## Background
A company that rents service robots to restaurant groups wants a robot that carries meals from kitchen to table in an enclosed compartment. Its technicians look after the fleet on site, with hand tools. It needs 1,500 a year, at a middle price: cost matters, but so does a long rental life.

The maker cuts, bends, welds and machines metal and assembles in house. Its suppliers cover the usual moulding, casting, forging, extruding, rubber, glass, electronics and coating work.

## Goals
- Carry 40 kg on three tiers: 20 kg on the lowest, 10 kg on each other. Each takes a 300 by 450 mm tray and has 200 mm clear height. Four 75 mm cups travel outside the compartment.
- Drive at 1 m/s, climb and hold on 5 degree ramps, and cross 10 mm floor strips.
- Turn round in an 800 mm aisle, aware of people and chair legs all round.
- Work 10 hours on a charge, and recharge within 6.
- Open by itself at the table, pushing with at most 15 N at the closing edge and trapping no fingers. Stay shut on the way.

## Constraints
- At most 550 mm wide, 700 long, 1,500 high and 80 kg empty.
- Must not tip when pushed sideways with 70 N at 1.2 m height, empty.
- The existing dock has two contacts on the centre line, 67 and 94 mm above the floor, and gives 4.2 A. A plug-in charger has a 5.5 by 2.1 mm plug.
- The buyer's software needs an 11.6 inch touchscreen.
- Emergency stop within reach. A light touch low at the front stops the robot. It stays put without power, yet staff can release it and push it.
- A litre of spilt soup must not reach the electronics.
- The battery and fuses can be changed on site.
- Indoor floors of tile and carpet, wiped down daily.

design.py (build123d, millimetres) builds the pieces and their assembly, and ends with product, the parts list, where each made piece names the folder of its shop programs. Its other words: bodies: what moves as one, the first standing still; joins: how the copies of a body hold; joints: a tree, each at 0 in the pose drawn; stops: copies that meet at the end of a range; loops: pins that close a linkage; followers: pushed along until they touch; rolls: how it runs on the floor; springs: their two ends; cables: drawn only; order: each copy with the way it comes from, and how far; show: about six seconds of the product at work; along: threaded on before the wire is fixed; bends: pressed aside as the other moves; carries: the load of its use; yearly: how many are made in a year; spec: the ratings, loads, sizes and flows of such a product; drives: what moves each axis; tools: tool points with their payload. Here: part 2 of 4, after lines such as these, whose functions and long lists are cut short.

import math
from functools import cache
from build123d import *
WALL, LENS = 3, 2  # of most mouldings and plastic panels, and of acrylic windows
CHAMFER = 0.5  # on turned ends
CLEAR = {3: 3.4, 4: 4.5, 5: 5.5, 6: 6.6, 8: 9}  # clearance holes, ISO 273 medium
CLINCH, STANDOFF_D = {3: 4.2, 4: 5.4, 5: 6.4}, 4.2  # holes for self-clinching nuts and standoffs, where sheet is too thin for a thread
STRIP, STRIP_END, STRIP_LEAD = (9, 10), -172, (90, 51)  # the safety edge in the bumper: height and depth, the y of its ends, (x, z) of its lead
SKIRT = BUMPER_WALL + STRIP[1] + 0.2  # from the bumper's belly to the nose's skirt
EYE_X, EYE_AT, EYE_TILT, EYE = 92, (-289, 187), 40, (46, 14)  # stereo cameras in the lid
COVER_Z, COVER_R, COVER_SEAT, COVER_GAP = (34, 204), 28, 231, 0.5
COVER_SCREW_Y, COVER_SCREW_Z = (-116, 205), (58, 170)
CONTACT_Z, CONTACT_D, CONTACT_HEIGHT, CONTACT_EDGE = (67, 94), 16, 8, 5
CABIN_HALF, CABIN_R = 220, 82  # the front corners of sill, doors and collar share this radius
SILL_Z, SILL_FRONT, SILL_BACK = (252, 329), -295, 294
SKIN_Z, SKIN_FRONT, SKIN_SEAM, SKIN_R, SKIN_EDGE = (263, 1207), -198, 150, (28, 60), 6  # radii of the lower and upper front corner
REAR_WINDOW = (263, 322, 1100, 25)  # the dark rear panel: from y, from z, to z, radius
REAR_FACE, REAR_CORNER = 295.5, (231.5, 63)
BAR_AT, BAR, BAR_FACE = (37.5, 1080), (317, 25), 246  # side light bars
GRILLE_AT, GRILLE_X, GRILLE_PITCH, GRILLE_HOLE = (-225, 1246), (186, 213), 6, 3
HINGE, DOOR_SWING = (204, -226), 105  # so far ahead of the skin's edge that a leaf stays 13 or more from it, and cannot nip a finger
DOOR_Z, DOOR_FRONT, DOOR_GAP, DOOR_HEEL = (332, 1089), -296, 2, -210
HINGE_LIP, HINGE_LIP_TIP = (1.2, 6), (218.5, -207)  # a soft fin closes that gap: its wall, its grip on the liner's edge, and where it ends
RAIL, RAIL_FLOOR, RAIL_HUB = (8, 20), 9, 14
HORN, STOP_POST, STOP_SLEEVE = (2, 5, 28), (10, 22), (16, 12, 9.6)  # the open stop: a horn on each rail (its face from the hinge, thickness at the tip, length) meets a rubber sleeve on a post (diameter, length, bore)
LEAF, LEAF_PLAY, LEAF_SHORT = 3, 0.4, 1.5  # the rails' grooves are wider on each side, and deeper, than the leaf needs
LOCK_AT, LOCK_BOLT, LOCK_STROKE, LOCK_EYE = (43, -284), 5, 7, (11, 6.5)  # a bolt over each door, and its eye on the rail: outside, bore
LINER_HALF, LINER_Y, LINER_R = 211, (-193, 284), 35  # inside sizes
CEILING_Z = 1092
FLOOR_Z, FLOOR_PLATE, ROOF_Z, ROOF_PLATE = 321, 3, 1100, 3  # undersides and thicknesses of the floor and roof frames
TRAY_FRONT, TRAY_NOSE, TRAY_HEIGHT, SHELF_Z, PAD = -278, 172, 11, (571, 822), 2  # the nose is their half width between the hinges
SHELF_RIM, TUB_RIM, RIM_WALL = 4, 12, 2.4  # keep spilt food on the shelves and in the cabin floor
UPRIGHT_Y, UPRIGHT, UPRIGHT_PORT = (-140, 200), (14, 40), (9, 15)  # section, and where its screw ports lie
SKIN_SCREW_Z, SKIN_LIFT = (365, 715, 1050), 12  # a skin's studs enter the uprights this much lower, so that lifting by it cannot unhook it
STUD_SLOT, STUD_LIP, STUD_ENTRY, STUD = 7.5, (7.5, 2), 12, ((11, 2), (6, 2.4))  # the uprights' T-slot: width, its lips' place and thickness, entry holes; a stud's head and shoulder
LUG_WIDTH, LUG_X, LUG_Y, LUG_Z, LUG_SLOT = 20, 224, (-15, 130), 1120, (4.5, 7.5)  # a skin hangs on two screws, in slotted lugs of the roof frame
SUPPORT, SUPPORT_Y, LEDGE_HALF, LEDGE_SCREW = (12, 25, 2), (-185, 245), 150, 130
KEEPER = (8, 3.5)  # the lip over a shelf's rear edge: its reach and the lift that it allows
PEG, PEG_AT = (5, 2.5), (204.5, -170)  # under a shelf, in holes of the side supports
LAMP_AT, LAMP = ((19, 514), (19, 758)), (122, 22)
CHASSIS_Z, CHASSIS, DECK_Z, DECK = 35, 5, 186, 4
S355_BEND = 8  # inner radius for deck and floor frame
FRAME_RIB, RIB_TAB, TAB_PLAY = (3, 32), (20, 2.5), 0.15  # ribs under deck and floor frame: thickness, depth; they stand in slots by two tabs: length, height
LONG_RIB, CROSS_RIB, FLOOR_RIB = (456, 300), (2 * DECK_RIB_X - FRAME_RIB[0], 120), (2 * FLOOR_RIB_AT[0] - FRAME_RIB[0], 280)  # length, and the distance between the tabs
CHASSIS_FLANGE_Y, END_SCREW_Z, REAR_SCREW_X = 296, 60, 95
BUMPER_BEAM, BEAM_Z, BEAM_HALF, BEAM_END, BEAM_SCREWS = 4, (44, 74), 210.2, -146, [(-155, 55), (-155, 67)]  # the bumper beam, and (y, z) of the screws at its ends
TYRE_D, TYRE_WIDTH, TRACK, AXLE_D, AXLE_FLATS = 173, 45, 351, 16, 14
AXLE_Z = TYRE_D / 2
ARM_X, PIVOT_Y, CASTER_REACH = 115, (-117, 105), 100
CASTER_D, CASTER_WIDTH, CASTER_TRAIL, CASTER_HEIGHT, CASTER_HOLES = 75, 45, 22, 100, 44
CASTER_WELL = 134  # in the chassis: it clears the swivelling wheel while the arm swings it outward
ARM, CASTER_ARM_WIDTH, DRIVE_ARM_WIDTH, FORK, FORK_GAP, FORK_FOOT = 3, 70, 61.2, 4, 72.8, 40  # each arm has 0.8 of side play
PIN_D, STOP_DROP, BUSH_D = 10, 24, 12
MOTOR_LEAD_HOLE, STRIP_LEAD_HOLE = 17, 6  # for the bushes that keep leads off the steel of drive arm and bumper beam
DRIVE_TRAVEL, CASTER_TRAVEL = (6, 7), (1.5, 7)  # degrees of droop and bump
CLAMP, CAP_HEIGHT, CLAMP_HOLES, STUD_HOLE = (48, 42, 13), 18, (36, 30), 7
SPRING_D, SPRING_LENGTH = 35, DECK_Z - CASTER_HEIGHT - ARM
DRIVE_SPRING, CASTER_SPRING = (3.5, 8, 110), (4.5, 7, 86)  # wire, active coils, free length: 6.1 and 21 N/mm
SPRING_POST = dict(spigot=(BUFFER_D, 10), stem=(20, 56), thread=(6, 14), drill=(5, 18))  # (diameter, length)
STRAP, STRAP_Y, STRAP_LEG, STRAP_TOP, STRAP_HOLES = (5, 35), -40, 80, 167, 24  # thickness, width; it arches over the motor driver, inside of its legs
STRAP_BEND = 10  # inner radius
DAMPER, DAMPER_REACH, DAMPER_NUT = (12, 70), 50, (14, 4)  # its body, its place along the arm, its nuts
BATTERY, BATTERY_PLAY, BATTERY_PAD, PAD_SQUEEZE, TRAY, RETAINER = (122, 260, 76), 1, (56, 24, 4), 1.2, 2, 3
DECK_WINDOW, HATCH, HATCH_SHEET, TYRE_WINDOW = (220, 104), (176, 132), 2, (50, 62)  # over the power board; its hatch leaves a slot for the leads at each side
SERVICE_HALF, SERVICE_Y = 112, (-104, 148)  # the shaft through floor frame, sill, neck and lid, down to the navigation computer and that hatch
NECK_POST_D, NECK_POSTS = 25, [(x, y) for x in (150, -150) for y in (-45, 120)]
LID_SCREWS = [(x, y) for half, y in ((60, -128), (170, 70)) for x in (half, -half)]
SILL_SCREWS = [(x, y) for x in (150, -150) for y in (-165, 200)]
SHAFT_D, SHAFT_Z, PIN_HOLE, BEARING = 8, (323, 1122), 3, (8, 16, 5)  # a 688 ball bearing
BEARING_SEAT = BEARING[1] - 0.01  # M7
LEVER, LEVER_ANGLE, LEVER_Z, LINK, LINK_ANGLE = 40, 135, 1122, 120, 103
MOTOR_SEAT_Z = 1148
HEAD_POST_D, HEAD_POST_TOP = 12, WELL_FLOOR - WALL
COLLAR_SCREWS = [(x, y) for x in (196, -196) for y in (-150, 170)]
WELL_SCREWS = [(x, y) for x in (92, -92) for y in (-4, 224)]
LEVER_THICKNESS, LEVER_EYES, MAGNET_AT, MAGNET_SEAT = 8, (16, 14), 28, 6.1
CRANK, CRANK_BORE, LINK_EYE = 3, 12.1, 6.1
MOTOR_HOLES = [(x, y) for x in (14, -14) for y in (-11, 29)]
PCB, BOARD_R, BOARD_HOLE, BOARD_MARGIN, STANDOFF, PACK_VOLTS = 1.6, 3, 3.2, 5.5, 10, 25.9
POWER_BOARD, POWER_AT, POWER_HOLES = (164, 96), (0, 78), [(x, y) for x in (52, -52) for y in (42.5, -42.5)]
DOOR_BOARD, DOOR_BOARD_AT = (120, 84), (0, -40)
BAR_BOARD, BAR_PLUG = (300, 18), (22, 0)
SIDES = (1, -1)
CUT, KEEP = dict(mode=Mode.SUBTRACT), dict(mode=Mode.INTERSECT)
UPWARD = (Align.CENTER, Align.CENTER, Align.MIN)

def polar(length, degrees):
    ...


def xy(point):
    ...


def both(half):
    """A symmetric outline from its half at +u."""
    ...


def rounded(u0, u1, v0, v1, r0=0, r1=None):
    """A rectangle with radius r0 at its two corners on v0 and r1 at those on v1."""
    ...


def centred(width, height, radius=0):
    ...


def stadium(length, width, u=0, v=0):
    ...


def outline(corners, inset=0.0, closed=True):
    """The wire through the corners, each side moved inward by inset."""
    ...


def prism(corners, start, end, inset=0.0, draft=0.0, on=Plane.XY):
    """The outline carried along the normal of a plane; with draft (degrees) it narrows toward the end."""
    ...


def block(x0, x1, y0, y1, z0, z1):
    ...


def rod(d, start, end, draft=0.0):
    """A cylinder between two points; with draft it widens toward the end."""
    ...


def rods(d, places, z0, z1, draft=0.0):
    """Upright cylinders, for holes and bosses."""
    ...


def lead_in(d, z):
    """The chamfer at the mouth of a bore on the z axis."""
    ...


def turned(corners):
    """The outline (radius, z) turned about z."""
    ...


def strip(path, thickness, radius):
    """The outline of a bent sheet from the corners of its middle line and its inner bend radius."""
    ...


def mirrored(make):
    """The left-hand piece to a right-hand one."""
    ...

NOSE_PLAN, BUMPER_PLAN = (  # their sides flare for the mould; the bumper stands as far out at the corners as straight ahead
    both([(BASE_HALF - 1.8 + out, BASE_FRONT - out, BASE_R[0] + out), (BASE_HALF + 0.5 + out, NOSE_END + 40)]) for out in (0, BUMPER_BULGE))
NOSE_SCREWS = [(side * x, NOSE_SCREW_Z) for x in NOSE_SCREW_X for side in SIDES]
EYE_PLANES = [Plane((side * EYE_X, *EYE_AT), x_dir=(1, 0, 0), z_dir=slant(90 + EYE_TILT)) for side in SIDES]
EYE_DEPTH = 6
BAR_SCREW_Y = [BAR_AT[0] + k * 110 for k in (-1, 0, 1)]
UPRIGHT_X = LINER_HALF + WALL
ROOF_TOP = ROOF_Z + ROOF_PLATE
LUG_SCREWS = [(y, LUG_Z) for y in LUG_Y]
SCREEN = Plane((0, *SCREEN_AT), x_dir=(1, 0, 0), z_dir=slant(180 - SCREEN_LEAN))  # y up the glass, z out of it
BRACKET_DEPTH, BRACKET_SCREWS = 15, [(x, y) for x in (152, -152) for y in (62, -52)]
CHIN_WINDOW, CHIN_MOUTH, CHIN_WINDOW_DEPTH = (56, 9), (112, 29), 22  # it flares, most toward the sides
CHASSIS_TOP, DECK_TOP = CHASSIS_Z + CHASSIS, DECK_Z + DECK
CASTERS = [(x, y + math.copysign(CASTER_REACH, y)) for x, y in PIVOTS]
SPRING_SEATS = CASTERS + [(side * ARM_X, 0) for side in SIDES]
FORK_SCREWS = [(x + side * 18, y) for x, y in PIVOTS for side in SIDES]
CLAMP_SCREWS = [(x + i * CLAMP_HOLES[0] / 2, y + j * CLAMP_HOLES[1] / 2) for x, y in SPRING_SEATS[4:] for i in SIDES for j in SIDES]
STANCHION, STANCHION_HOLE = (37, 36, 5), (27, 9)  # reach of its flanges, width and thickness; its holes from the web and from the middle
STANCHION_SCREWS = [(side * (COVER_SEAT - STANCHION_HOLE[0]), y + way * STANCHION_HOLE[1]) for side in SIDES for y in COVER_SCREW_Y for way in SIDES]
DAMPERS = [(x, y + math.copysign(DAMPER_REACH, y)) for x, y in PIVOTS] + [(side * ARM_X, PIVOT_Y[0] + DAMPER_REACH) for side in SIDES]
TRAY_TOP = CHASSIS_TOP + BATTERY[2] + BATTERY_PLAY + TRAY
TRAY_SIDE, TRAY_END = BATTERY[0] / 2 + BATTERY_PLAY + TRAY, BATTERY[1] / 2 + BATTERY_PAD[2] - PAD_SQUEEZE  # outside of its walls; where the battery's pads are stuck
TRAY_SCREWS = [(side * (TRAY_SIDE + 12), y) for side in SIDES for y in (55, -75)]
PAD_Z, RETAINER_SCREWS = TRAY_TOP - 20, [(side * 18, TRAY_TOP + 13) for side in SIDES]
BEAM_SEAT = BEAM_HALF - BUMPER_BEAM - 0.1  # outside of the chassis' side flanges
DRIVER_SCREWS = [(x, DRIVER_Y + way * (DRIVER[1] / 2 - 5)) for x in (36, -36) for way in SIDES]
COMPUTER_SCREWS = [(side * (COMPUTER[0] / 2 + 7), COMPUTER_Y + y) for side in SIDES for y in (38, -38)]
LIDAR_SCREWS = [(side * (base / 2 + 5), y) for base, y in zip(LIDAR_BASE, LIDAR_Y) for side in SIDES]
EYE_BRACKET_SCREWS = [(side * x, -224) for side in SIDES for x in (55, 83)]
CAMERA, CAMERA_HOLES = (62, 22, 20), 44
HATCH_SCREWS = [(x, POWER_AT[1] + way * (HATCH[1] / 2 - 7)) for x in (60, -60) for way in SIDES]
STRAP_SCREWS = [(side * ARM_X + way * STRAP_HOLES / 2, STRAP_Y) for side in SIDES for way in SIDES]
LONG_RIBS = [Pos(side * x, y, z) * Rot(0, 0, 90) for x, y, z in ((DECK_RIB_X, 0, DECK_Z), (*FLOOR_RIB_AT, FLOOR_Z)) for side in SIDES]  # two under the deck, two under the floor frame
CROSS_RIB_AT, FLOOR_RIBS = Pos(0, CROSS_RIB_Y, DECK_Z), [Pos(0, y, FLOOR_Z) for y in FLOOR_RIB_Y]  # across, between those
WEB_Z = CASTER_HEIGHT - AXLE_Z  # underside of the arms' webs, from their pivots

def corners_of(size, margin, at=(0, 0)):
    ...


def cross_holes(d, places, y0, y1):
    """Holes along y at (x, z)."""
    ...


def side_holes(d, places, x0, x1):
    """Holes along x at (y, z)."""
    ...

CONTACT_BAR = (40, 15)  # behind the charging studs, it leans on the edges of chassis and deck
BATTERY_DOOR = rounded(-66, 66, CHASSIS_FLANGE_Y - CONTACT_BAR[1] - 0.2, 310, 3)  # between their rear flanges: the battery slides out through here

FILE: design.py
def make_chassis():
    middle, flange, side_flange, top = CHASSIS_Z + CHASSIS / 2, CHASSIS_FLANGE_Y - CHASSIS / 2, BEAM_SEAT - CHASSIS / 2, BEAM_Z[1]
    with BuildPart() as plate:
        add(prism(strip([(-flange, top), (-flange, middle), (flange, middle), (flange, top)], CHASSIS, CHASSIS), -220, 220, on=Plane.YZ))
        add(prism(both([(75, -300), (75, -255), (160, -190), (186, -190, 6), (186, BEAM_END + 8, 3), (215, BEAM_END + 8, 3), (215, 280, 48), (120, 280, 3), (120, 300)]), 0, 100), **KEEP)
        add(prism(strip([(-side_flange, top), (-side_flange, middle), (side_flange, middle), (side_flange, top)], CHASSIS, CHASSIS), -BEAM_END, 30 - BEAM_END, on=Plane.XZ))
        with BuildSketch(Plane.XY.offset(CHASSIS_Z)):
            with Locations(*CASTERS):
                Circle(CASTER_WELL / 2)
            with Locations((TRACK / 2 + 15, 0), (-TRACK / 2 - 15, 0)):  # open to the sides, where the hub motors slide out
                RectangleRounded(TYRE_WIDTH + 40, TYRE_D - 7, 8)
            with Locations(*CLAMP_SCREWS):  # for the driver
                Circle(5)
        extrude(amount=CHASSIS, **CUT)
        add([prism(BATTERY_DOOR, 0, 100), prism(rounded(-36, 36, -262, -150, 12), CHASSIS_Z, CHASSIS_TOP)], **CUT)
        add(rods(5, FORK_SCREWS + TRAY_SCREWS, CHASSIS_Z, CHASSIS_TOP) + rods(CLEAR[5], STANCHION_SCREWS, CHASSIS_Z, CHASSIS_TOP), **CUT)
        add(cross_holes(4, NOSE_SCREWS[:2], -288, -300) + cross_holes(4, [(side * REAR_SCREW_X, END_SCREW_Z) for side in SIDES], 288, 300) + side_holes(5, BEAM_SCREWS, -210, 210), **CUT)
    return plate.part


def make_bumper_beam():
    """A hoop behind the nose's skirt. It bears on the chassis' front flange and is screwed to its side flanges, so a knock goes into the frame."""
    half, front = BEAM_HALF - BUMPER_BEAM / 2, -CHASSIS_FLANGE_Y - BUMPER_BEAM / 2
    with BuildPart() as beam:
        add(prism(strip([(half, BEAM_END), (half, front), (-half, front), (-half, BEAM_END)], BUMPER_BEAM, BUMPER_PLAN[0][2] - SKIRT - WALL - BUMPER_BEAM), *BEAM_Z))
        for d, places in ((CLEAR[4], NOSE_SCREWS[:2]), (4, NOSE_SCREWS[2:]), (STRIP_LEAD_HOLE, [STRIP_LEAD])):
            add(cross_holes(d, places, -290, -305), **CUT)
        add(side_holes(CLEAR[5], BEAM_SCREWS, -BEAM_HALF, BEAM_HALF), **CUT)
    return beam.part


def rib(length, tabs):
    """A strip on edge, along x under z = 0, with tapered ends. It is stitch welded to its plate from both sides in turn."""
    (thickness, depth), (tab, height) = FRAME_RIB, RIB_TAB
    with BuildPart() as strip_:
        with BuildSketch(Plane.XZ):
            Polygon(*both([(length / 2 - depth, -depth), (length / 2, -depth / 2), (length / 2, 0)]), align=None)
            with GridLocations(tabs, 1, 2, 1):
                Rectangle(tab, 2 * height)
        extrude(amount=thickness / 2, both=True)
    return strip_.part


def make_frame_rib():
    return rib(*LONG_RIB)


def make_cross_rib():
    return rib(*CROSS_RIB)


def make_floor_rib():
    return rib(*FLOOR_RIB)


def tab_slots(places, size):
    return [place * Pos(side * size[1] / 2, 0) * prism(centred(RIB_TAB[0], FRAME_RIB[0]), -1, 6, -TAB_PLAY) for place in places for side in SIDES]


def make_deck():
    """Its ribs carry the springs' push to the neck posts. With the wheels hanging that push is 220 N: two clamps draw it down the last 15 mm."""
    middle, flange = DECK_Z + DECK / 2, CHASSIS_FLANGE_Y - DECK / 2
    with BuildPart() as deck:
        add(prism(strip([(-250, middle), (flange, middle), (flange, COVER_SCREW_Z[1] - 10)], DECK, S355_BEND), -220, 220, on=Plane.YZ))
        add(prism(both([(32, -243, 4), (38, -236, 4), (150, -236, 20), (215, -170, 20), (215, 280, 48), (120, 280, 3), (120, 300)]), 100, 200), **KEEP)
        add([prism(BATTERY_DOOR, 100, 200), *tab_slots(LONG_RIBS[:2], LONG_RIB), *tab_slots([CROSS_RIB_AT], CROSS_RIB)], **CUT)
        with BuildSketch(Plane.XY.offset(DECK_Z)):
            with Locations(POWER_AT):
                RectangleRounded(*DECK_WINDOW, 8)
            with GridLocations(TRACK, 1, 2, 1):  # the tyres rise into these at full bump
                RectangleRounded(*TYRE_WINDOW, 6)
        extrude(amount=DECK, **CUT)
        for d, places in ((CLEAR[5], STANCHION_SCREWS), (CLEAR[8], NECK_POSTS), (CLEAR[6], SPRING_SEATS), (DAMPER[0] + 0.5, DAMPERS), (4, LID_SCREWS + COMPUTER_SCREWS + EYE_BRACKET_SCREWS + HATCH_SCREWS), (3, LIDAR_SCREWS)):
            add(rods(d, places, DECK_Z, DECK_TOP), **CUT)
        add(cross_holes(4, [(side * REAR_SCREW_X, COVER_SCREW_Z[1]) for side in SIDES], 290, 300), **CUT)
    return deck.part


def make_hatch():
    """Keeps drips off the power board. With the cabin's floor lifted out and this off, all plugs and fuses lie open, the trunk's too."""
    with BuildPart() as hatch:
        with BuildSketch():
            with Locations(POWER_AT):
                RectangleRounded(*HATCH, 6)
            with Locations(*HATCH_SCREWS):
                Circle(CLEAR[4] / 2, **CUT)
        extrude(amount=HATCH_SHEET)
    return hatch.part


def make_stanchion():
    """Joins chassis and deck, and takes a side cover's screws. Its web's outside lies on x = 0, its foot on z = 0."""
    (reach, width, plate), height, half = STANCHION, DECK_Z - CHASSIS_TOP, STANCHION[2] / 2
    with BuildPart() as post:
        add(prism(strip([(-reach, half), (-half, half), (-half, height - half), (-reach, height - half)], plate, plate), -width / 2, width / 2, on=Plane.XZ))
        add(rods(5, [(-STANCHION_HOLE[0], way * STANCHION_HOLE[1]) for way in SIDES], 0, height), **CUT)
        add(side_holes(4, [(0, z - CHASSIS_TOP) for z in COVER_SCREW_Z], -plate, 0), **CUT)
    return post.part


def make_fork():
    """Carries a pivot pin and, under it, the stop pin. Drawn about the pivot."""
    foot, cheek = CHASSIS_TOP - AXLE_Z, (FORK_GAP + FORK) / 2
    with BuildPart() as fork:
        add(prism(strip([(-cheek, 14), (-cheek, foot + FORK / 2), (cheek, foot + FORK / 2), (cheek, 14)], FORK, FORK), -FORK_FOOT / 2, FORK_FOOT / 2, on=Plane.XZ))
        add(prism(both([(FORK_FOOT / 2, foot - 1), (FORK_FOOT / 2, foot + 14, 10), (12, 14, 12)]), -50, 50, on=Plane.YZ), **KEEP)
        add(side_holes(PIN_D, [(0, 0), (0, -STOP_DROP)], -50, 50), **CUT)
        add(rods(CLEAR[5], [(x - ARM_X, 0) for x, y in FORK_SCREWS[:2]], foot, foot + FORK), **CUT)
    return fork.part


def arm(width, side_view, travel, way):
    """A channel, open downward, with ears round its pivot. The stop pin runs in an oversize hole that ends droop, and backs up the buffer at full bump."""
    middle, half = WEB_Z + ARM / 2, (width - ARM) / 2
    centre = polar(STOP_DROP, 270 - way * (travel[1] - travel[0]) / 2)
    play = 2 * STOP_DROP * math.sin(math.radians(sum(travel) / 4))
    with BuildPart() as channel:
        add(prism(strip([(-half, -40), (-half, middle), (half, middle), (half, -40)], ARM, ARM), -200, 200, on=Plane.XZ))
        add(prism([(way * y, *rest) for y, *rest in [(22, 20), (22, 9.5, 1), (-14, 9.5, 8), (-14, -36, 12), (16, -36, 12), *side_view]], -50, 50, on=Plane.YZ), **KEEP)
        add(side_holes(BUSH_D, [(0, 0)], -50, 50) + side_holes(round(PIN_D + 2 * play, 1), [xy(centre)], -50, 50), **CUT)
    return channel.part


def make_caster_arm():
    end = CASTER_REACH + 32
    with BuildPart() as piece:
        add(arm(CASTER_ARM_WIDTH, [(42, -2, 20), (end, -2, 4), (end, 20)], CASTER_TRAVEL, -1))
        add(rods(CLINCH[5], corners_of((CASTER_HOLES, CASTER_HOLES), 0, (0, -CASTER_REACH)), WEB_Z, WEB_Z + ARM) + rods(6, [(0, -CASTER_REACH)], WEB_Z, WEB_Z + ARM), **CUT)
    return piece.part


def make_drive_arm():
    axle = -PIVOT_Y[0]
    with BuildPart() as piece:
        add(arm(DRIVE_ARM_WIDTH, [(34, -22, 20), (axle + 31, -22, 10), (axle + 31, 20)], DRIVE_TRAVEL, 1))
        for d, places in ((CLINCH[5], corners_of(CLAMP_HOLES, 0, (0, axle)) + [(x - ARM_X, y + axle) for x, y in STRAP_SCREWS[:2]]), (6, [(0, axle)])):
            add(rods(d, places, WEB_Z, WEB_Z + ARM), **CUT)
        add(side_holes(MOTOR_LEAD_HOLE, [(axle, 0)], -50, 50), **CUT)  # the shaft passes the outer cheek, its leads the inner
    return piece.part


def make_strap():
    """Ties the drive arms together: they rise and fall freely as a pair, but hardly against each other."""
    thickness, width = STRAP
    foot, leg, top = CASTER_HEIGHT + ARM + thickness / 2, STRAP_LEG + thickness / 2, STRAP_TOP - thickness / 2
    with BuildPart() as strap:
        add(prism(strip(both([(ARM_X + STRAP_HOLES / 2 + 10, foot), (leg, foot), (leg, top)]), thickness, STRAP_BEND), -STRAP_Y - width / 2, -STRAP_Y + width / 2, on=Plane.XZ))
        add(rods(CLEAR[5], STRAP_SCREWS, foot - thickness, foot + thickness), **CUT)
    return strap.part


CLAMP_GAP = WEB_Z - CLAMP[2]  # each half stops this short of the axle's middle, so that the screws squeeze the flats
CLAMP_SECTION, CAP_SECTION = (both([(4.3, AXLE_FLATS / 2 - CLAMP_GAP), (7.4, 3.6), (8.3, 0), (CLAMP[1] / 2, 0), (CLAMP[1] / 2, height)][::-1]) for height in (CLAMP[2], CAP_HEIGHT))


def clamp_half(section):
    with BuildPart() as half:
        with BuildSketch(Plane.YZ):
            Polygon(*section[::-1], align=None)
        extrude(amount=CLAMP[0] / 2, both=True)
        with Locations(*corners_of(CLAMP_HOLES, 0)):
            Hole(CLEAR[5] / 2)
    return half.part


def make_axle_clamp():
    """The upper half, which the arm's web backs."""
    with BuildPart() as half:
        add(clamp_half(CLAMP_SECTION))
        Hole(STUD_HOLE / 2)  # clears the buffer's stud
    return half.part


def make_axle_cap():
    """The lower half is deeper, since nothing backs it. Its screws are tightened crosswise, to 4 N m.."""
    return clamp_half(CAP_SECTION)


PIN_GROOVE, PIN_LENGTH, PIN_PLAY = (8, 1.05, FORK_GAP / 2 + FORK + 0.3), 88, 0.04  # DIN 6799 size 8: diameter, width, from the middle


def make_pivot_pin():
    d, width, start = PIN_GROOVE
    with BuildPart() as pin:
        Cylinder((PIN_D - PIN_PLAY) / 2, PIN_LENGTH)
        chamfer(pin.edges().filter_by(GeomType.CIRCLE), CHAMFER)
        for side in SIDES:
            add(turned(rounded(d / 2, PIN_D, side * start, side * (start + width))), **CUT)
    return pin.part


def coil(wire, coils, free):
    with BuildPart() as spring:
        with BuildSketch():
            Circle(SPRING_D / 2)
            Circle(SPRING_D / 2 - wire, **CUT)
        extrude(amount=SPRING_LENGTH)
    return spring.part


def make_drive_spring():
    return coil(*DRIVE_SPRING)


def make_caster_spring():
    return coil(*CASTER_SPRING)


def make_spring_post():
    """Hangs under the deck, which lies on z = 0: its spigot centres a spring, and its foot is the buffer's anvil."""
    (spigot, seat), (stem, length) = SPRING_POST["spigot"], SPRING_POST["stem"]
    taper = (spigot - stem) / 2
    with BuildPart() as post:
        add(turned([(0, 0), (spigot / 2 - CHAMFER, 0), (spigot / 2, -CHAMFER), (spigot / 2, -seat), (stem / 2, -seat - taper), (stem / 2, CHAMFER - length), (stem / 2 - CHAMFER, -length), (0, -length)]))
        for size, depth in (SPRING_POST["thread"], SPRING_POST["drill"]):
            Hole(size / 2, depth)
    return post.part


NECK_POST = (NECK_POST_D, FLOOR_Z - DECK_TOP, (8, 18), (6.8, 23))
HEAD_POST = (HEAD_POST_D, HEAD_POST_TOP - ROOF_Z - ROOF_PLATE, (5, 12), (4.2, 16))


def tapped_post(d, length, thread, drill):
    """A round post with a thread in each end; thread and drill are (diameter, depth)."""
    with BuildPart() as post:
        Cylinder(d / 2, length, align=UPWARD)
        chamfer(post.edges().filter_by(GeomType.CIRCLE), CHAMFER)
        for end in (Plane.XY.offset(length), Plane.YX):
            with Locations(end):
                for size, depth in (thread, drill):
                    Hole(size / 2, depth)
    return post.part


def make_neck_post():
    return tapped_post(*NECK_POST)


def make_head_post():
    return tapped_post(*HEAD_POST)


def make_tray():
    """A fixed tunnel in which the battery slides, up to the stop at its front. Its roof carries the motor driver and the power board on flush studs and standoffs."""
    top, foot, wall, reach = TRAY_TOP - TRAY / 2, CHASSIS_TOP + TRAY / 2, TRAY_SIDE - TRAY / 2, TRAY_SIDE + 19
    edge, end = TRAY_SIDE - 2 * TRAY - 2, TRAY_END - 2 * TRAY - 2
    with BuildPart() as tray:
        add(prism(strip([(-reach, foot), (-wall, foot), (-wall, top), (wall, top), (wall, foot), (reach, foot)], TRAY, TRAY), -70, 90, on=Plane.XZ))
        add(prism(rounded(-edge, edge, -end, end, 3), TRAY_TOP - TRAY, TRAY_TOP))
        add(prism(strip([(-TRAY_END - TRAY / 2, PAD_Z - 14), (-TRAY_END - TRAY / 2, top), (TRAY_END - TRAY / 2, top), (TRAY_END - TRAY / 2, TRAY_TOP + 21)], TRAY, TRAY), -30, 30, on=Plane.YZ))
        add(rods(CLEAR[5], TRAY_SCREWS, CHASSIS_TOP, CHASSIS_TOP + TRAY) + cross_holes(CLINCH[5], RETAINER_SCREWS, TRAY_END - TRAY, TRAY_END), **CUT)
        add(rods(4, DRIVER_SCREWS, TRAY_TOP - TRAY, TRAY_TOP) + rods(STANDOFF_D, POWER_SCREWS, TRAY_TOP - TRAY, TRAY_TOP), **CUT)
    return tray.part


def make_retainer():
    """Presses the battery against the tunnel's stop; drawn flat with the robot's z as its y. With the rear cover and this off, the battery is unplugged and drawn out."""
    with BuildPart() as plate:
        with BuildSketch():
            add(Face(outline(rounded(-30, 30, PAD_Z - 14, TRAY_TOP + 21, 4))))
            with Locations(*RETAINER_SCREWS):
                Circle(CLEAR[5] / 2, **CUT)
        extrude(amount=RETAINER)
    return plate.part


BATTERY_PAD_PLAN = centred(*BATTERY_PAD[:2], 5)


def make_battery_pad():
    with BuildPart() as pad:
        add(prism(BATTERY_PAD_PLAN, 0, BATTERY_PAD[2]))
    return pad.part


EYE_BACK, EYE_SHEET = -EYE_DEPTH - LENS - 0.5 - CAMERA[2], 2


def make_eye_bracket():
    """Holds both lower stereo cameras behind their windows."""
    thickness, seat = EYE_SHEET, EYE_PLANES[0].from_local_coords((0, 0, EYE_BACK - 1))
    way, level = polar(1, EYE_TILT), DECK_TOP + thickness / 2
    middle = Vector(seat.Y, seat.Z)
    with BuildPart() as bracket:
        add(prism(strip([xy(middle - way * 13), xy(middle + way * ((level - seat.Z) / way.Y)), (-212, level)], thickness, thickness), -124, 124, on=Plane.YZ))
        for x0, x1 in ((-42, 42), (96, 130), (-130, -96)):
            add(prism(rounded(x0 - EYE_X, x1 - EYE_X, 13, 90, 3), -80, 0, on=EYE_PLANES[0]), **CUT)
        add(rods(CLEAR[4], EYE_BRACKET_SCREWS, DECK_TOP, DECK_TOP + thickness), **CUT)
        add([eye * hole for eye in EYE_PLANES for hole in rods(CLEAR[3], [(side * CAMERA_HOLES / 2, 0) for side in SIDES], EYE_BACK - 3, EYE_BACK + 1)], **CUT)
    return bracket.part


SWITCH_AT, RELEASE_AT, JACK_AT = (62, 128), (62, 104), (-62, 128)  # (x, z) of main switch, brake release and charger socket
SWITCH_CUTOUT, SWITCH_WINDOW, SWITCH_PLATE = (19.2, 12.9), (28, 46), (42, 60)
SWITCH_PITCH = SWITCH_AT[1] - RELEASE_AT[1]
SWITCHES_AT = (SWITCH_AT[0], SWITCH_AT[1] - SWITCH_PITCH / 2)
CONTACT_THREAD, CONTACT_STEM, CONTACT_SHOULDER = 6, 35, (9, WALL + CONTACT_BAR[1])
CONTACTS, CONTACT_HOLE = [(0, z) for z in CONTACT_Z], CONTACT_SHOULDER[0] + 0.2
REAR_SCREWS = [(side * REAR_SCREW_X, z) for side in SIDES for z in (END_SCREW_Z, COVER_SCREW_Z[1])]
REAR = Plane((0, CHASSIS_FLANGE_Y + WALL, 0), x_dir=(1, 0, 0), z_dir=(0, -1, 0))


def make_rear_cover():
    with BuildPart() as cover:
        with BuildSketch():
            with Locations((0, sum(COVER_Z) / 2)):
                Rectangle(2 * SKIN_SEAM - 1, COVER_Z[1] - COVER_Z[0])
            for d, places in ((CLEAR[4], REAR_SCREWS), (CONTACT_HOLE, CONTACTS), (8.2, [JACK_AT])):
                with Locations(*places):
                    Circle(d / 2, **CUT)
            with Locations(SWITCHES_AT):
                RectangleRounded(*SWITCH_WINDOW, 3, **CUT)
            with Locations((0, 170)), GridLocations(86, 8, 2, 4):  # vents
                SlotOverall(38, 4, **CUT)
        extrude(amount=WALL)
    return cover.part

def make_contact_bar():
    """Insulates the studs and takes the dock's push to the frame."""
    width, thickness = CONTACT_BAR
    with BuildPart() as bar:
        add(block(-width / 2, width / 2, -thickness, 0, CHASSIS_Z, DECK_TOP))
        add(cross_holes(CONTACT_HOLE, CONTACTS, -thickness, 0), **CUT)
    return bar.part


def make_switch_plate():
    """Bonded behind the rear cover's window, it sinks both switches out of the way.."""
    with BuildPart() as plate:
        with BuildSketch():
            RectangleRounded(*SWITCH_PLATE, 3)
            with GridLocations(1, SWITCH_PITCH, 1, 2):
                Rectangle(*SWITCH_CUTOUT, **CUT)
        extrude(amount=WALL)
    return plate.part


def make_contact():
    """A charging stud; its M6 stem points to -z. Its shoulder passes cover and bar, so that the nuts clamp metal only."""
    with BuildPart() as stud:
        Cylinder(CONTACT_D / 2, CONTACT_HEIGHT, align=UPWARD)
        fillet(stud.edges().sort_by(Axis.Z)[-1], CONTACT_EDGE)
        Cylinder(CONTACT_THREAD / 2, CONTACT_STEM, align=UPWARD, rotation=(180, 0, 0))
        chamfer(stud.edges().sort_by(Axis.Z)[0], CHAMFER)
        Cylinder(CONTACT_SHOULDER[0] / 2, CONTACT_SHOULDER[1], align=UPWARD, rotation=(180, 0, 0))
    return stud.part


# ======================================================================================== cabin
FLOOR_TOP = FLOOR_Z + FLOOR_PLATE
FLANGE_Y = REAR_FACE - WALL  # outside of the frames' rear flanges
BAND_SCREWS = [(side * REAR_SCREW_X, z) for z in (1180, 292) for side in SIDES]
PORTS = [(side * (UPRIGHT_X + UPRIGHT_PORT[0]), y + way * UPRIGHT_PORT[1]) for side in SIDES for y in UPRIGHT_Y for way in SIDES]
HINGES = [(side * HINGE[0], HINGE[1]) for side in SIDES]
BLOCK_HOLES, BLOCK_EYES, BLOCK = (15.5, 25), (22, 16), BEARING[2]  # a hinge block's screw, and that of the stop post on it; its ends; its thickness
BLOCK_ANGLE = 90 + DOOR_SWING + math.degrees(math.asin((STOP_SLEEVE[0] / 2 - HORN[0]) / BLOCK_HOLES[1]))  # where the horns meet the sleeves
BLOCK_SCREWS, STOP_POSTS = ([(side * p.X, p.Y) for side in SIDES for p in [Vector(HINGE) + polar(r, BLOCK_ANGLE)]] for r in BLOCK_HOLES)
CEILING_SCREWS = [(x, y) for x in (150, -150) for y in (-265, 40, 250)]
TRUNK_Y = 45
SUPPORT_DROP = 14  # of its screws under the shelf
MOTOR_AT = Vector(HINGE) + polar(LINK, LINK_ANGLE)
MOTOR_FOOT = [(side * 24, 78) for side in SIDES]
MOTOR_FOOT_SCREWS = [(side * MOTOR_AT.X + x, MOTOR_AT.Y + y) for side in SIDES for x, y in MOTOR_FOOT]
SENSORS = [(side * p.X, p.Y, way) for side in SIDES for p, way in ((Vector(HINGE) + polar(MAGNET_AT, LEVER_ANGLE + turn), way) for turn, way in ((0, 1), (DOOR_SWING, -1)))]
SENSOR_EAR = 11
SENSOR_SCREWS = [(x, y + way * SENSOR_EAR) for x, y, way in SENSORS]
POWER_SCREWS, DOOR_BOARD_SCREWS = [(POWER_AT[0] + x, POWER_AT[1] + y) for x, y in POWER_HOLES], corners_of(DOOR_BOARD, BOARD_MARGIN, DOOR_BOARD_AT)
LOCKS, LOCK_CASE, LOCK_EAR = [(side * LOCK_AT[0], LOCK_AT[1]) for side in SIDES], (18, 13, 24), 13
LOCK_SCREWS = [(x + side * LOCK_EAR, y) for x, y in LOCKS for side in SIDES]
CELLS, CELLS_AT = (54, 54, 38), (130, 130)  # the hand release's own battery, on the roof frame
CELLS_SCREWS = [(CELLS_AT[0] + side * 31, CELLS_AT[1]) for side in SIDES]


def frame(z, thickness, radius, flange_end, band_hole):
    """Floor or roof frame: a plate with ears for the uprights, notches for the cables and a rear flange."""
    middle, flange, back = z + thickness / 2, FLANGE_Y - thickness / 2, FLANGE_Y - thickness - radius - 4.5
    edge = [(216, -291, CABIN_R - 3), (216, -184, 5), (229, -174, 5), (229, TRUNK_Y - 35, 4), (205, TRUNK_Y - 35, 6), (205, TRUNK_Y + 35, 6), (229, TRUNK_Y + 35, 4), (229, 224, 6), (176, back, 8), (140, back, 3), (140, 300)]
    with BuildPart() as plate:
        add(prism(strip([(-300, middle), (flange, middle), (flange, flange_end)], thickness, radius), -240, 240, on=Plane.YZ))
        add(prism(both(edge), 0, 1300), **KEEP)
        add(rods(CLEAR[5], PORTS, z, z + thickness) + cross_holes(band_hole, BAND_SCREWS, 285, 295), **CUT)
    return plate.part


FLOOR_WINDOWS = [(-60, 60, -265, -190), (-SERVICE_HALF, SERVICE_HALF, *SERVICE_Y), (-85, 85, 190, 250)]  # the projector lifts out through the first


def make_floor_frame():
    """Its four ribs hold the uprights' feet square."""
    with BuildPart() as plate:
        add(frame(FLOOR_Z, FLOOR_PLATE, S355_BEND, 278, 4))
        for d, places in ((CLEAR[8], NECK_POSTS), (4, SILL_SCREWS), (CLEAR[4], BLOCK_SCREWS), (CLEAR[5], STOP_POSTS), (13, HINGES)):
            add(rods(d, places, FLOOR_Z, FLOOR_TOP), **CUT)
        for left, right, front, back in FLOOR_WINDOWS:
            add(prism(rounded(left, right, front, back, 14), FLOOR_Z, FLOOR_TOP), **CUT)
        add(tab_slots(LONG_RIBS[2:], LONG_RIB) + tab_slots(FLOOR_RIBS, FLOOR_RIB), **CUT)
    return plate.part


def make_roof_frame():
    middle, lug, relief, (slot, travel) = ROOF_Z + ROOF_PLATE / 2, LUG_X - ROOF_PLATE / 2, LUG_X - 2 * ROOF_PLATE - 2, LUG_SLOT
    with BuildPart() as plate:
        add(frame(ROOF_Z, ROOF_PLATE, ROOF_PLATE, 1194, CLINCH[4]))
        for side in SIDES:
            add(prism(rounded(side * relief, side * 240, LUG_Y[0] - LUG_WIDTH, LUG_Y[1] + LUG_WIDTH, 3), ROOF_Z, ROOF_TOP), **CUT)
            section = strip([(side * (relief - 1), middle), (side * lug, middle), (side * lug, LUG_Z + 13)], ROOF_PLATE, ROOF_PLATE)
            add([prism(section, -y - LUG_WIDTH / 2, -y + LUG_WIDTH / 2, on=Plane.XZ) for y in LUG_Y])
        add([prism(rounded(y - slot / 2, y + slot / 2, z - slot / 2, z - slot / 2 + travel, slot / 2), -240, 240, on=Plane.YZ) for y, z in LUG_SCREWS], **CUT)
        for d, places in ((CLEAR[5], COLLAR_SCREWS + WELL_SCREWS + STOP_POSTS), (CLINCH[5], MOTOR_FOOT_SCREWS), (CLINCH[4], CEILING_SCREWS), (STANDOFF_D, DOOR_BOARD_SCREWS),
                          (3, SENSOR_SCREWS + LOCK_SCREWS + CELLS_SCREWS), (CLEAR[LOCK_BOLT], LOCKS), (SHAFT_D + 2, HINGES)):
            add(rods(d, places, ROOF_Z, ROOF_TOP), **CUT)
        add([prism(rounded(-75, 75, y - 55, y + 55, 15), ROOF_Z, ROOF_TOP) for y in (-185, 115)], **CUT)
    return plate.part


UPRIGHT_SECTION = [(x, y, r) for y, x, r in both([
    (UPRIGHT[1] / 2, 0, 1), (UPRIGHT[1] / 2, UPRIGHT[0], 3), (10, UPRIGHT[0], 3), (10, sum(STUD_LIP), 0.5), (STUD_SLOT / 2, sum(STUD_LIP), 0.5), (STUD_SLOT / 2, STUD_LIP[0], 0.5), (10, STUD_LIP[0], 0.5), (10, WALL, 2)])]
UPRIGHT_LENGTH, UPRIGHT_PORTS, PORT_THREAD = ROOF_Z - FLOOR_TOP, [(UPRIGHT_PORT[0], way * UPRIGHT_PORT[1]) for way in SIDES], 14
UPRIGHT_HOLES = [z - SUPPORT_DROP - FLOOR_TOP for z in SHELF_Z]
UPRIGHT_ENTRIES = sorted(UPRIGHT_HOLES + [z - SKIN_LIFT - FLOOR_TOP for z in SKIN_SCREW_Z])  # through the lips, for the supports' nuts and the skin's studs


def make_upright():
    """An extrusion with two screw ports and a T-slot."""
    with BuildPart() as upright:
        with BuildSketch():
            add(Face(outline(UPRIGHT_SECTION)))
            with Locations(*UPRIGHT_PORTS):
                Circle(2.1, **CUT)
        extrude(amount=UPRIGHT_LENGTH, dir=(0, 0, 1))
        add(rods(5, UPRIGHT_PORTS, 0, PORT_THREAD) + rods(5, UPRIGHT_PORTS, UPRIGHT_LENGTH - PORT_THREAD, UPRIGHT_LENGTH), **CUT)
        add(side_holes(CLEAR[4], [(0, z) for z in UPRIGHT_HOLES], 0, WALL) + side_holes(STUD_ENTRY, [(0, z) for z in UPRIGHT_ENTRIES], STUD_LIP[0], sum(STUD_LIP)), **CUT)
    return upright.part


def make_hinge_block():
    """Seat of a door's ball bearing."""
    with BuildPart() as seat:
        with Locations((0, 0, BLOCK / 2)):
            add(eye_bar(BLOCK_HOLES[1], BLOCK_EYES, [(0, BEARING_SEAT), *zip(BLOCK_HOLES, (4, CLEAR[5]))], BLOCK))
        add(lead_in(BEARING_SEAT, BLOCK), **CUT)
    return seat.part


def make_stop_sleeve():
    """A rubber tube, stretched by 4 % over a stop post."""
    with BuildPart() as sleeve:
        with BuildSketch():
            Circle(STOP_SLEEVE[0] / 2)
            Circle(STOP_SLEEVE[2] / 2, **CUT)
        extrude(amount=STOP_SLEEVE[1])
    return sleeve.part


TRAY_PLAN = both([(TRAY_NOSE, TRAY_FRONT, 35), (TRAY_NOSE, -204, 12), (LINER_HALF - 1.5, -186, 12), (LINER_HALF - 1.5, LINER_Y[1] - SUPPORT[2] - 1, LINER_R - 1.5)])
RIB_X, RIB_Y, STIFFENER, STIFFENER_Y = (-100, 0, 100), (-215, -140, -70, 0, 75, 150, 225), (8, 1, 408), (-105, 112)


def tray_body(inset, height=TRAY_HEIGHT):
    return prism(TRAY_PLAN, -inset, height - inset, inset, 1)


def ribbed_tray(height, rim):
    """A tray with a raised rim, on a skirt and a grid of ribs that stand on z = 0."""
    ribs = [prism(rounded(x - 0.8, x + 0.8, -300, 300), 0, height - 1, 0, -0.5) for x in RIB_X] + [prism(rounded(-220, 220, y - 0.8, y + 0.8), 0, height - 1, 0, -0.5) for y in RIB_Y]
    with BuildPart() as tray:
        add(tray_body(0, height + rim))
        add([tray_body(WALL, height).cut(*ribs), prism(TRAY_PLAN, height, height + rim, RIM_WALL + 0.5, -1)], **CUT)
    return tray.part


def make_shelf():
    """Its pegs keep it from sliding, the rear support's lip from tipping. Lifted off the pegs and tilted sideways, it passes out between the doors."""
    size, _, length = STIFFENER
    with BuildPart() as shelf:
        add(ribbed_tray(TRAY_HEIGHT, SHELF_RIM))
        add(rods(PEG[0], [(side * PEG_AT[0], PEG_AT[1]) for side in SIDES], -PEG[1], TRAY_HEIGHT - 1, 1))
        add([prism(rounded(-length / 2, length / 2, y - size / 2, y + size / 2), size, -1, -0.1, -1) for y in STIFFENER_Y], **CUT)
    return shelf.part


def make_stiffener():
    size, wall, length = STIFFENER
    with BuildPart() as tube:
        with BuildSketch(Plane.YZ):
            Rectangle(size, size)
            Rectangle(size - 2 * wall, size - 2 * wall, **CUT)
        extrude(amount=length / 2, both=True)
    return tube.part


FLOOR_HEIGHT = TRAY_HEIGHT + WALL


def make_cabin_floor():
    """A one-piece tub that holds 2 litres; its flange lies between the sill's wall and the liner. It lifts out like a shelf, and bares the screws that hold the cabin and the way to the deck's hatch."""
    flange = both([(230, -300), (230, -254), (TRAY_NOSE - 1.5, -254, 4), (TRAY_NOSE - 1.5, -200), (LINER_HALF - 0.5, -200, 3), (LINER_HALF - 0.5, LINER_Y[1] - 0.5, LINER_R - 0.5)])
    with BuildPart() as floor:
        add(prism(flange, 0, WALL))
        add(prism(rounded(-CABIN_HALF, CABIN_HALF, SILL_FRONT, 300, CABIN_R, 0), 0, WALL, WALL + 0.5), **KEEP)
        add(tray_body(WALL / 2, FLOOR_HEIGHT), **CUT)
        add(ribbed_tray(FLOOR_HEIGHT, TUB_RIM))
    return floor.part


TUB_TOP = FLOOR_TOP + FLOOR_HEIGHT + TUB_RIM


def tub_seal():
    """Stuck on the tub's rim."""
    with BuildPart() as seal:
        add(prism(rounded(-LINER_HALF, LINER_HALF, TRAY_PLAN[2][1] + 8, LINER_Y[1], 0, LINER_R), TUB_TOP, TUB_TOP + 2, -0.2))
        add(prism(TRAY_PLAN, TUB_TOP, TUB_TOP + 2, RIM_WALL + 0.5), **CUT)
    return seal.part


PAD_PLAN = both([(TRAY_NOSE - 8, TRAY_FRONT + 8, 27), (TRAY_NOSE - 8, -199, 20), (LINER_HALF - 9.5, -181, 4), (LINER_HALF - 9.5, LINER_Y[1] - 9.5, LINER_R - 9.5)])


def make_pad():
    with BuildPart() as pad:
        add(prism(PAD_PLAN, 0, PAD))
    return pad.part


def support_section(keeper=False):
    """An angle with its corner on the origin and the leg that takes the screws upward; the keeper lies on the other side of the shelf."""
    (width, height, wall), lip = SUPPORT, -TRAY_HEIGHT - SHELF_RIM - KEEPER[1]
    heel = [(0, lip - wall), (KEEPER[0], lip - wall), (KEEPER[0], lip), (wall, lip), (wall, 0)] if keeper else [(0, 0)]
    return [*heel, (width, 0), (width, wall), (wall, wall), (wall, height), (0, height)]


PEG_HOLE, PEG_HOLES = PEG[0] + 1, [(side * (sum(SUPPORT_Y) / 2 - PEG_AT[1]), LINER_HALF - PEG_AT[0]) for side in SIDES]


def support(section, length, screws, pegs=()):
    with BuildPart() as bar:
        with BuildSketch(Plane.YZ):
            Polygon(*section, align=None)
        extrude(amount=length / 2, both=True)
        add(cross_holes(CLEAR[4], [(side * screws / 2, SUPPORT_DROP) for side in SIDES], 0, SUPPORT[2]) + rods(PEG_HOLE, pegs, 0, SUPPORT[2]), **CUT)
    return bar.part


def make_side_support():
    return support(support_section(), SUPPORT_Y[1] - SUPPORT_Y[0], UPRIGHT_Y[1] - UPRIGHT_Y[0], PEG_HOLES)


def make_rear_support():
    return support(support_section(keeper=True), 2 * LEDGE_HALF, 2 * LEDGE_SCREW)


SUPPORT_SCREWS = [(y, z - SUPPORT_DROP) for z in SHELF_Z for y in UPRIGHT_Y]
LEDGE_SCREWS = [(side * LEDGE_SCREW, z - SUPPORT_DROP) for z in SHELF_Z for side in SIDES]


def make_liner():
    """Its screw holes, under the shelves' supports, are oversize for the hot bends' scatter."""
    side, back = LINER_HALF + WALL / 2, LINER_Y[1] + WALL / 2
    with BuildPart() as liner:
        add(prism(strip([(side, LINER_Y[0]), (side, back), (-side, back), (-side, LINER_Y[0])], WALL, LINER_R), FLOOR_TOP, CEILING_Z))
        add(side_holes(CLEAR[6], SUPPORT_SCREWS, -220, 220) + side_holes(6, LAMP_AT, 200, 220) + cross_holes(CLEAR[4], LEDGE_SCREWS, 280, 290), **CUT)
    return liner.part


def make_ceiling():
    with BuildPart() as ceiling:
        add(prism(both([(216, -293, CABIN_R - 3), (216, -186, 3), (UPRIGHT_X - 0.2, -180, 3), (UPRIGHT_X - 0.2, LINER_Y[1] + WALL, LINER_R + WALL)]), 0, WALL))
        add(rods(CLEAR[4], CEILING_SCREWS, 0, WALL) + rods(12, HINGES + STOP_POSTS, 0, WALL) + rods(LOCK_BOLT + 2, LOCKS, 0, WALL), **CUT)
    return ceiling.part


def make_rear_panel():
    """The dark panel; its wings turn the corners under the skins."""
    side, back, (_, low, high, _) = REAR_CORNER[0] - WALL / 2, REAR_FACE - WALL / 2, REAR_WINDOW
    with BuildPart() as panel:
        add(prism(strip([(side, 228), (side, back), (-side, back), (-side, 228)], WALL, REAR_CORNER[1] - WALL), 274, SKIN_Z[1] - 1))
        add(prism(both([(SKIN_SEAM - 1, 270), (SKIN_SEAM - 1, low - 8), (240, low - 8), (240, high + 6), (SKIN_SEAM - 1, high + 6), (SKIN_SEAM - 1, 1210)]), -300, -200, on=Plane.XZ), **KEEP)
        add(cross_holes(CLEAR[4], BAND_SCREWS, 290, 300), **CUT)
    return panel.part


def band(z0, z1):
    """A white strip between the skins, drawn flat with the robot's z as its y."""
    with BuildPart() as strip_:
        with BuildSketch():
            with Locations((0, (z0 + z1) / 2)):
                Rectangle(2 * SKIN_SEAM - 1, z1 - z0)
            with Locations(*(at for at in BAND_SCREWS if z0 < at[1] < z1)):
                Circle(CLEAR[4] / 2, **CUT)
        extrude(amount=WALL)
    return strip_.part


def make_upper_band():
    return band(REAR_WINDOW[2], SKIN_Z[1])


def make_lower_band():
    return band(SKIN_Z[0], REAR_WINDOW[1])


# ======================================================================================== doors, drawn about the hinge
RAIL_FRONT, RAIL_SIDE = DOOR_FRONT + RAIL[0] / 2 - HINGE[1], CABIN_HALF - RAIL[0] / 2 - HINGE[0]  # middle lines of rail and leaf
RAIL_BOSS, LEAF_END = (10.6, DOOR_Z[0] - FLOOR_TOP - BLOCK), 2.5
LEAF_HEIGHT, LEAF_SHIFT = DOOR_Z[1] - DOOR_Z[0] - 2 * (RAIL_FLOOR + LEAF_SHORT), LEAF_PLAY - 0.05  # the leaf lies against the outer walls of the grooves
LOCK_EYE_AT = [(LOCK_AT[0] - HINGE[0], LOCK_AT[1] - HINGE[1])]
PIN_Z = (DOOR_Z[0] + RAIL[1] / 2, DOOR_Z[1] - RAIL[1] / 2, LEVER_Z - LEVER_THICKNESS / 2)  # cross pins of the rails and the lever


def door_plan(thickness, short=0.0, shift=0.0):
    path = [(DOOR_GAP / 2 + short - HINGE[0], RAIL_FRONT - shift), (RAIL_SIDE + shift, RAIL_FRONT - shift), (RAIL_SIDE + shift, DOOR_HEEL - short - HINGE[1])]
    return strip(path, thickness, CABIN_R + shift - (RAIL[0] + thickness) / 2)


def rail_groove():
    """The leaf's groove, and the cores of the shaft's bore and the lock's eye."""
    cores = [rod(SHAFT_D - 1.5, (0, 0, -RAIL_BOSS[1]), (0, 0, RAIL[1]), 1), *rods(LOCK_EYE[1], LOCK_EYE_AT, 0, RAIL[1], 1)]
    return prism(door_plan(LEAF, LEAF_END), RAIL_FLOOR, RAIL[1], -LEAF_PLAY, -1) + cores


def rail_casting():
    face, tip, length = HORN
    with BuildPart() as rail:
        add(prism(door_plan(RAIL[0]), RAIL[1], 0, 0, 1.1))
        add(prism([(x, y, r) for y, x, r in rounded(-RAIL_HUB / 2, RAIL_HUB / 2, -RAIL_HUB / 2, RAIL_SIDE, RAIL_HUB / 2, 0)], RAIL[1], 0, 0, 1.1))
        add(prism([(face, 0), (RAIL_SIDE, 0), (RAIL_SIDE, DOOR_HEEL - HINGE[1] - 1), (face + tip, length, 2), (face, length, 2)], RAIL[1], 0, 0, 1.1))
        add(rod(RAIL_BOSS[0], (0, 0, -RAIL_BOSS[1]), (0, 0, 0), 2))
        add([prism(rounded(x - half, x + half, RAIL_FRONT, y + half, 0, half - 0.5), RAIL[1], 0, 0, 1.1) for x, y in LOCK_EYE_AT for half in [LOCK_EYE[0] / 2]])
        add([rail_groove(), prism(door_plan(LEAF - 0.6, LEAF_END + 0.5), RAIL_FLOOR - WALL, 0, 0, -2)], **CUT)  # cored from both sides
    return rail.part


def make_rail_a():
    """Lower rail of the right door and upper rail of the left."""
    with BuildPart() as rail:
        add(rail_casting())
        add([rod(SHAFT_D, (0, 0, -5), (0, 0, 25)), lead_in(SHAFT_D, RAIL[1]), *cross_holes(PIN_HOLE, [(0, RAIL[1] / 2)], -10, 10)], **CUT)
    return rail.part


def make_rail_b():
    return mirrored(make_rail_a)


LEAF_TURN = 45  # the leaf is drawn turned by this, the way it lies in its mould


def make_leaf():
    """The shaft and its pins set the rails' distance; the leaf floats between them in elastic adhesive, which takes up its length and its growth with heat."""
    with BuildPart() as leaf:
        add(prism(door_plan(LEAF, LEAF_END, LEAF_SHIFT), -LEAF_HEIGHT / 2, LEAF_HEIGHT / 2, on=Plane.XY.rotated((0, 0, -LEAF_TURN))))
        chamfer(leaf.edges().filter_by(Axis.Z).sort_by(Axis.X)[0], LEAF / 2)  # leads the lip on
    return leaf.part


LIP_SECTION = [(x, y) for y, x in both([(LEAF / 2 + 1.3, -LEAF_END + 0.3), (LEAF / 2 + 1.3, 5), (LEAF / 2, 5), (LEAF / 2, 0)])]
LIP_LENGTH = DOOR_Z[1] - DOOR_Z[0] - 2 * RAIL[1] - 1


def make_lip():
    """Soft edging where the leaves meet."""
    with BuildPart() as lip:
        add(prism(LIP_SECTION, -LIP_LENGTH / 2, LIP_LENGTH / 2))
    return lip.part


def hinge_lip_section():
    """About the middle of the liner's front edge: a channel that grips it, and the fin."""
    (wall, grip), slot, (x, y) = HINGE_LIP, WALL / 2, (HINGE_LIP_TIP[0] - LINER_HALF - WALL / 2, HINGE_LIP_TIP[1] - LINER_Y[0])
    channel = both([(slot, 0), (slot, grip), (slot + wall, grip, 0.5), (slot + wall, -wall)])
    return [*channel[4:], *channel[:4], (x, y, 0.5), (x - wall, y, 0.5), (slot - 0.2, -wall)]


def make_hinge_lip():
    """Closes the gap behind a door's heel, and folds away from a finger."""
    with BuildPart() as lip:
        add(prism(hinge_lip_section(), DOOR_Z[0] - MIDDLE_Z, DOOR_Z[1] - MIDDLE_Z))
    return lip.part


DOOR_STOP = (26, 9, 10)
DOOR_STOP_PLAN = centred(*DOOR_STOP[:2], 2)


def make_door_stop():
    with BuildPart() as stop:
        add(prism(DOOR_STOP_PLAN, 0, DOOR_STOP[2]))
    return stop.part


def make_door_shaft():
    with BuildPart() as shaft:
        Cylinder(SHAFT_D / 2, SHAFT_Z[1] - SHAFT_Z[0], align=UPWARD)
        chamfer(shaft.edges().filter_by(GeomType.CIRCLE), CHAMFER)
        add(cross_holes(PIN_HOLE, [(0, z - SHAFT_Z[0]) for z in PIN_Z], -5, 5), **CUT)
    return shaft.part


def eye_bar(length, eyes, holes, thickness):
    """A flat bar between two round ends, with holes at (x, diameter). Levers."""
    with BuildPart() as bar:
        with BuildSketch():
            lean = math.asin((eyes[0] - eyes[1]) / 2 / length)
            a, b = (Vector(x, 0) + polar(d / 2, 90 - math.degrees(lean)) for x, d in zip((0, length), eyes))
            with BuildLine():
                ThreePointArc(a, (-eyes[0] / 2, 0), (a.X, -a.Y))
                Line((a.X, -a.Y), (b.X, -b.Y))
                ThreePointArc((b.X, -b.Y), (length + eyes[1] / 2, 0), b)
                Line(b, a)
            make_face()
            for x, d in holes:
                with Locations((x, 0)):
                    Circle(d / 2, **CUT)
        extrude(amount=thickness / 2, both=True)
    return bar.part


PIN_REACH = 14  # the lever's cross hole runs out in the flank of its arm


def make_lever():
    across = polar(PIN_REACH, 90 - LEVER_ANGLE)
    with BuildPart() as lever:
        add(eye_bar(LEVER, LEVER_EYES, [(0, SHAFT_D), (MAGNET_AT, MAGNET_SEAT), (LEVER, 5)], LEVER_THICKNESS))
        add(rod(PIN_HOLE, across, -across), **CUT)
    return lever.part


def make_crank():
    return eye_bar(LEVER, (26, 14), [(0, CRANK_BORE), (LEVER, 5)], CRANK)


def make_link():
    return eye_bar(LINK, (14, 14), [(0, LINK_EYE), (LINK, LINK_EYE)], CRANK)


FRICTION, HUB = 1.5, dict(body=(20, 19), flange=(26, 3), thread=(12, 19), bore=(8, 17), flats=(10, 14), pitch=1, plain=6, screw=12)  # (diameter or width, length); the crank's plain seat, the set screw's height


THRUST_WASHER, THRUST_PLAY = 3, 0.3  # the clutch washer's thickness, and its play on the hub
DISC_SPRING = (12.2, 25, 0.7, 1.35)  # DIN 2093 C 25, 1.6 high when free, which presses with 350 N at this height


def make_clutch_hub():
    """Hub of the slip clutch: the crank is squeezed against its flange, on z = 0, by a disc spring and two M12 x 1 nuts, jammed together.."""
    (body, height), (flange, thick), (thread, length) = HUB["body"], HUB["flange"], HUB["thread"]
    with BuildPart() as hub:
        add(turned([(0, -length), (thread / 2 - CHAMFER, -length), (thread / 2, CHAMFER - length), (thread / 2, 0), (flange / 2, 0), (flange / 2, thick), (body / 2, thick), (body / 2, height - CHAMFER), (body / 2 - CHAMFER, height), (0, height)]))
        with Locations((0, 0, height)):
            Hole(HUB["bore"][0] / 2, HUB["bore"][1])
        add([lead_in(HUB["bore"][0], height), *side_holes(4, [(0, HUB["screw"])], 0, body)], **CUT)
        with BuildSketch(Plane.XY.offset(-length)):
            Circle(flange / 2)
            Rectangle(HUB["flats"][0], flange, **CUT)
        extrude(amount=HUB["flats"][1], **CUT)
    return hub.part


def make_clutch_washer():
    """The hub's flats key it, so the crank slips between the two friction washers and nothing turns under the disc spring.."""
    with BuildSketch() as bore:
        Circle((HUB["thread"][0] + THRUST_PLAY) / 2)
        Rectangle(HUB["flats"][0] + THRUST_PLAY, HUB["flange"][0], **KEEP)
    with BuildPart() as washer:
        with BuildSketch():
            Circle(HUB["flange"][0] / 2)
            add(bore.sketch, **CUT)
        extrude(amount=THRUST_WASHER)
    return washer.part


def make_motor_bracket():
    """Drawn about the gearmotor's shaft, its seat on z = 0.."""
    foot, wall = ROOF_TOP - MOTOR_SEAT_Z + ARM / 2, 58
    with BuildPart() as bracket:
        add(prism(strip([(-24, -ARM / 2), (wall, -ARM / 2), (wall, foot), (wall + 32, foot)], ARM, ARM), -33, 33, on=Plane.YZ))
        add(prism(rounded(-33, 33, -24, wall + 32, 8, 5), -60, 1), **KEEP)
        add(rods(14, [(0, 0)], -ARM, 0) + rods(CLEAR[4], MOTOR_HOLES, -ARM, 0) + rods(CLEAR[5], MOTOR_FOOT, foot - ARM, foot + ARM), **CUT)
    return bracket.part


SCREEN_SHEET, SPEAKER, SPEAKER_X = 1.5, (36, 12), 166
SPEAKER_AT = SCREEN.to_local_coords(Vector(0, *GRILLE_AT))
INTERFACE, CHIN_CAMERA_Y = (130, 84, 14), -78
INTERFACE_SCREWS = [(side * (INTERFACE[0] / 2 + 5), y) for side in SIDES for y in (36, -26)]


def make_screen_bracket():
    """Carries the interface board, the speakers and the upper stereo camera."""
    middle, side, tab = -BRACKET_DEPTH - SCREEN_SHEET / 2, SPEAKER_X - SCREEN_SHEET / 2, CHIN_CAMERA_Y + SCREEN_SHEET / 2
    with BuildPart() as bracket:
        add(prism(rounded(-160, 160, -62, 72, 6), -BRACKET_DEPTH - SCREEN_SHEET, -BRACKET_DEPTH))
        add(prism(strip([(-side, -63), (-side, middle), (side, middle), (side, -63)], SCREEN_SHEET, SCREEN_SHEET), 6, -32, on=Plane.XZ))
        add(prism(strip([(tab, -33), (tab, middle), (-50, middle)], SCREEN_SHEET, SCREEN_SHEET), -32, 32, on=Plane.YZ))
        add(rods(CLEAR[3], BRACKET_SCREWS, -20, -10) + rods(CLINCH[3], INTERFACE_SCREWS, -20, -10), **CUT)
        add([prism(stadium(44, 30, side * 108, 5), -20, -10) for side in SIDES], **CUT)  # the screen's leads
        add(cross_holes(CLEAR[3], [(side * CAMERA_HOLES / 2, -CHIN_WINDOW_DEPTH) for side in SIDES], -80, -74), **CUT)
    return bracket.part


def board(size, holes):
    with BuildPart() as pcb:
        with BuildSketch():
            RectangleRounded(*size, BOARD_R)
            with Locations(*holes):
                Circle(BOARD_HOLE / 2, **CUT)
        extrude(amount=PCB)
    return pcb.part


def make_power_board():
    return board(POWER_BOARD, POWER_HOLES)


def make_door_board():
    return board(DOOR_BOARD, corners_of(DOOR_BOARD, BOARD_MARGIN))


BAR_HOLES = [(y - BAR_AT[0], 0) for y in BAR_SCREW_Y]


def make_bar_board():
    return board(BAR_BOARD, BAR_HOLES)


# ======================================================================================== bought parts
HEADS = {"button": {3: (5.7, 1.65), 4: (7.6, 2.2), 5: (9.5, 2.75), 6: (10.5, 3.3), 8: (14, 4.4)}, "flanged": {4: (9.4, 2.2), 5: (11.8, 2.75)}, "cap": {4: (7, 4), 5: (8.5, 5), 6: (10, 6)}, "pan": {2.9: (5.5, 2.4), 4.2: (8, 3.5)}}


@cache
def screw(head, d, length):
    across, high = HEADS[head][d]
    top = [(across / 2, 0.9 * high), (0.45 * across, high)] if head == "cap" else [(across / 2, 0.3 * high), (0.42 * across, 0.65 * high), (0.27 * across, high)]
    if head == "flanged":
        top = [(across / 2, 0.3 * high), (0.4 * across, 0.36 * high), (0.33 * across, 0.72 * high), (0.22 * across, high)]
    tip = [(0.1 * d, -length), (d / 2, 0.8 * d - length)] if head == "pan" else [(0.4 * d, -length), (d / 2, 0.1 * d - length)]
    with BuildPart() as piece:
        add(turned([(0, -length), *tip, (d / 2, 0), (across / 2, 0), *top, (0, high)]))
        with BuildSketch(Plane.XY.offset(high)):
            RegularPolygon(0.31 * d, 6, major_radius=False)
        extrude(amount=-0.55 * high, **CUT)
    return piece.part
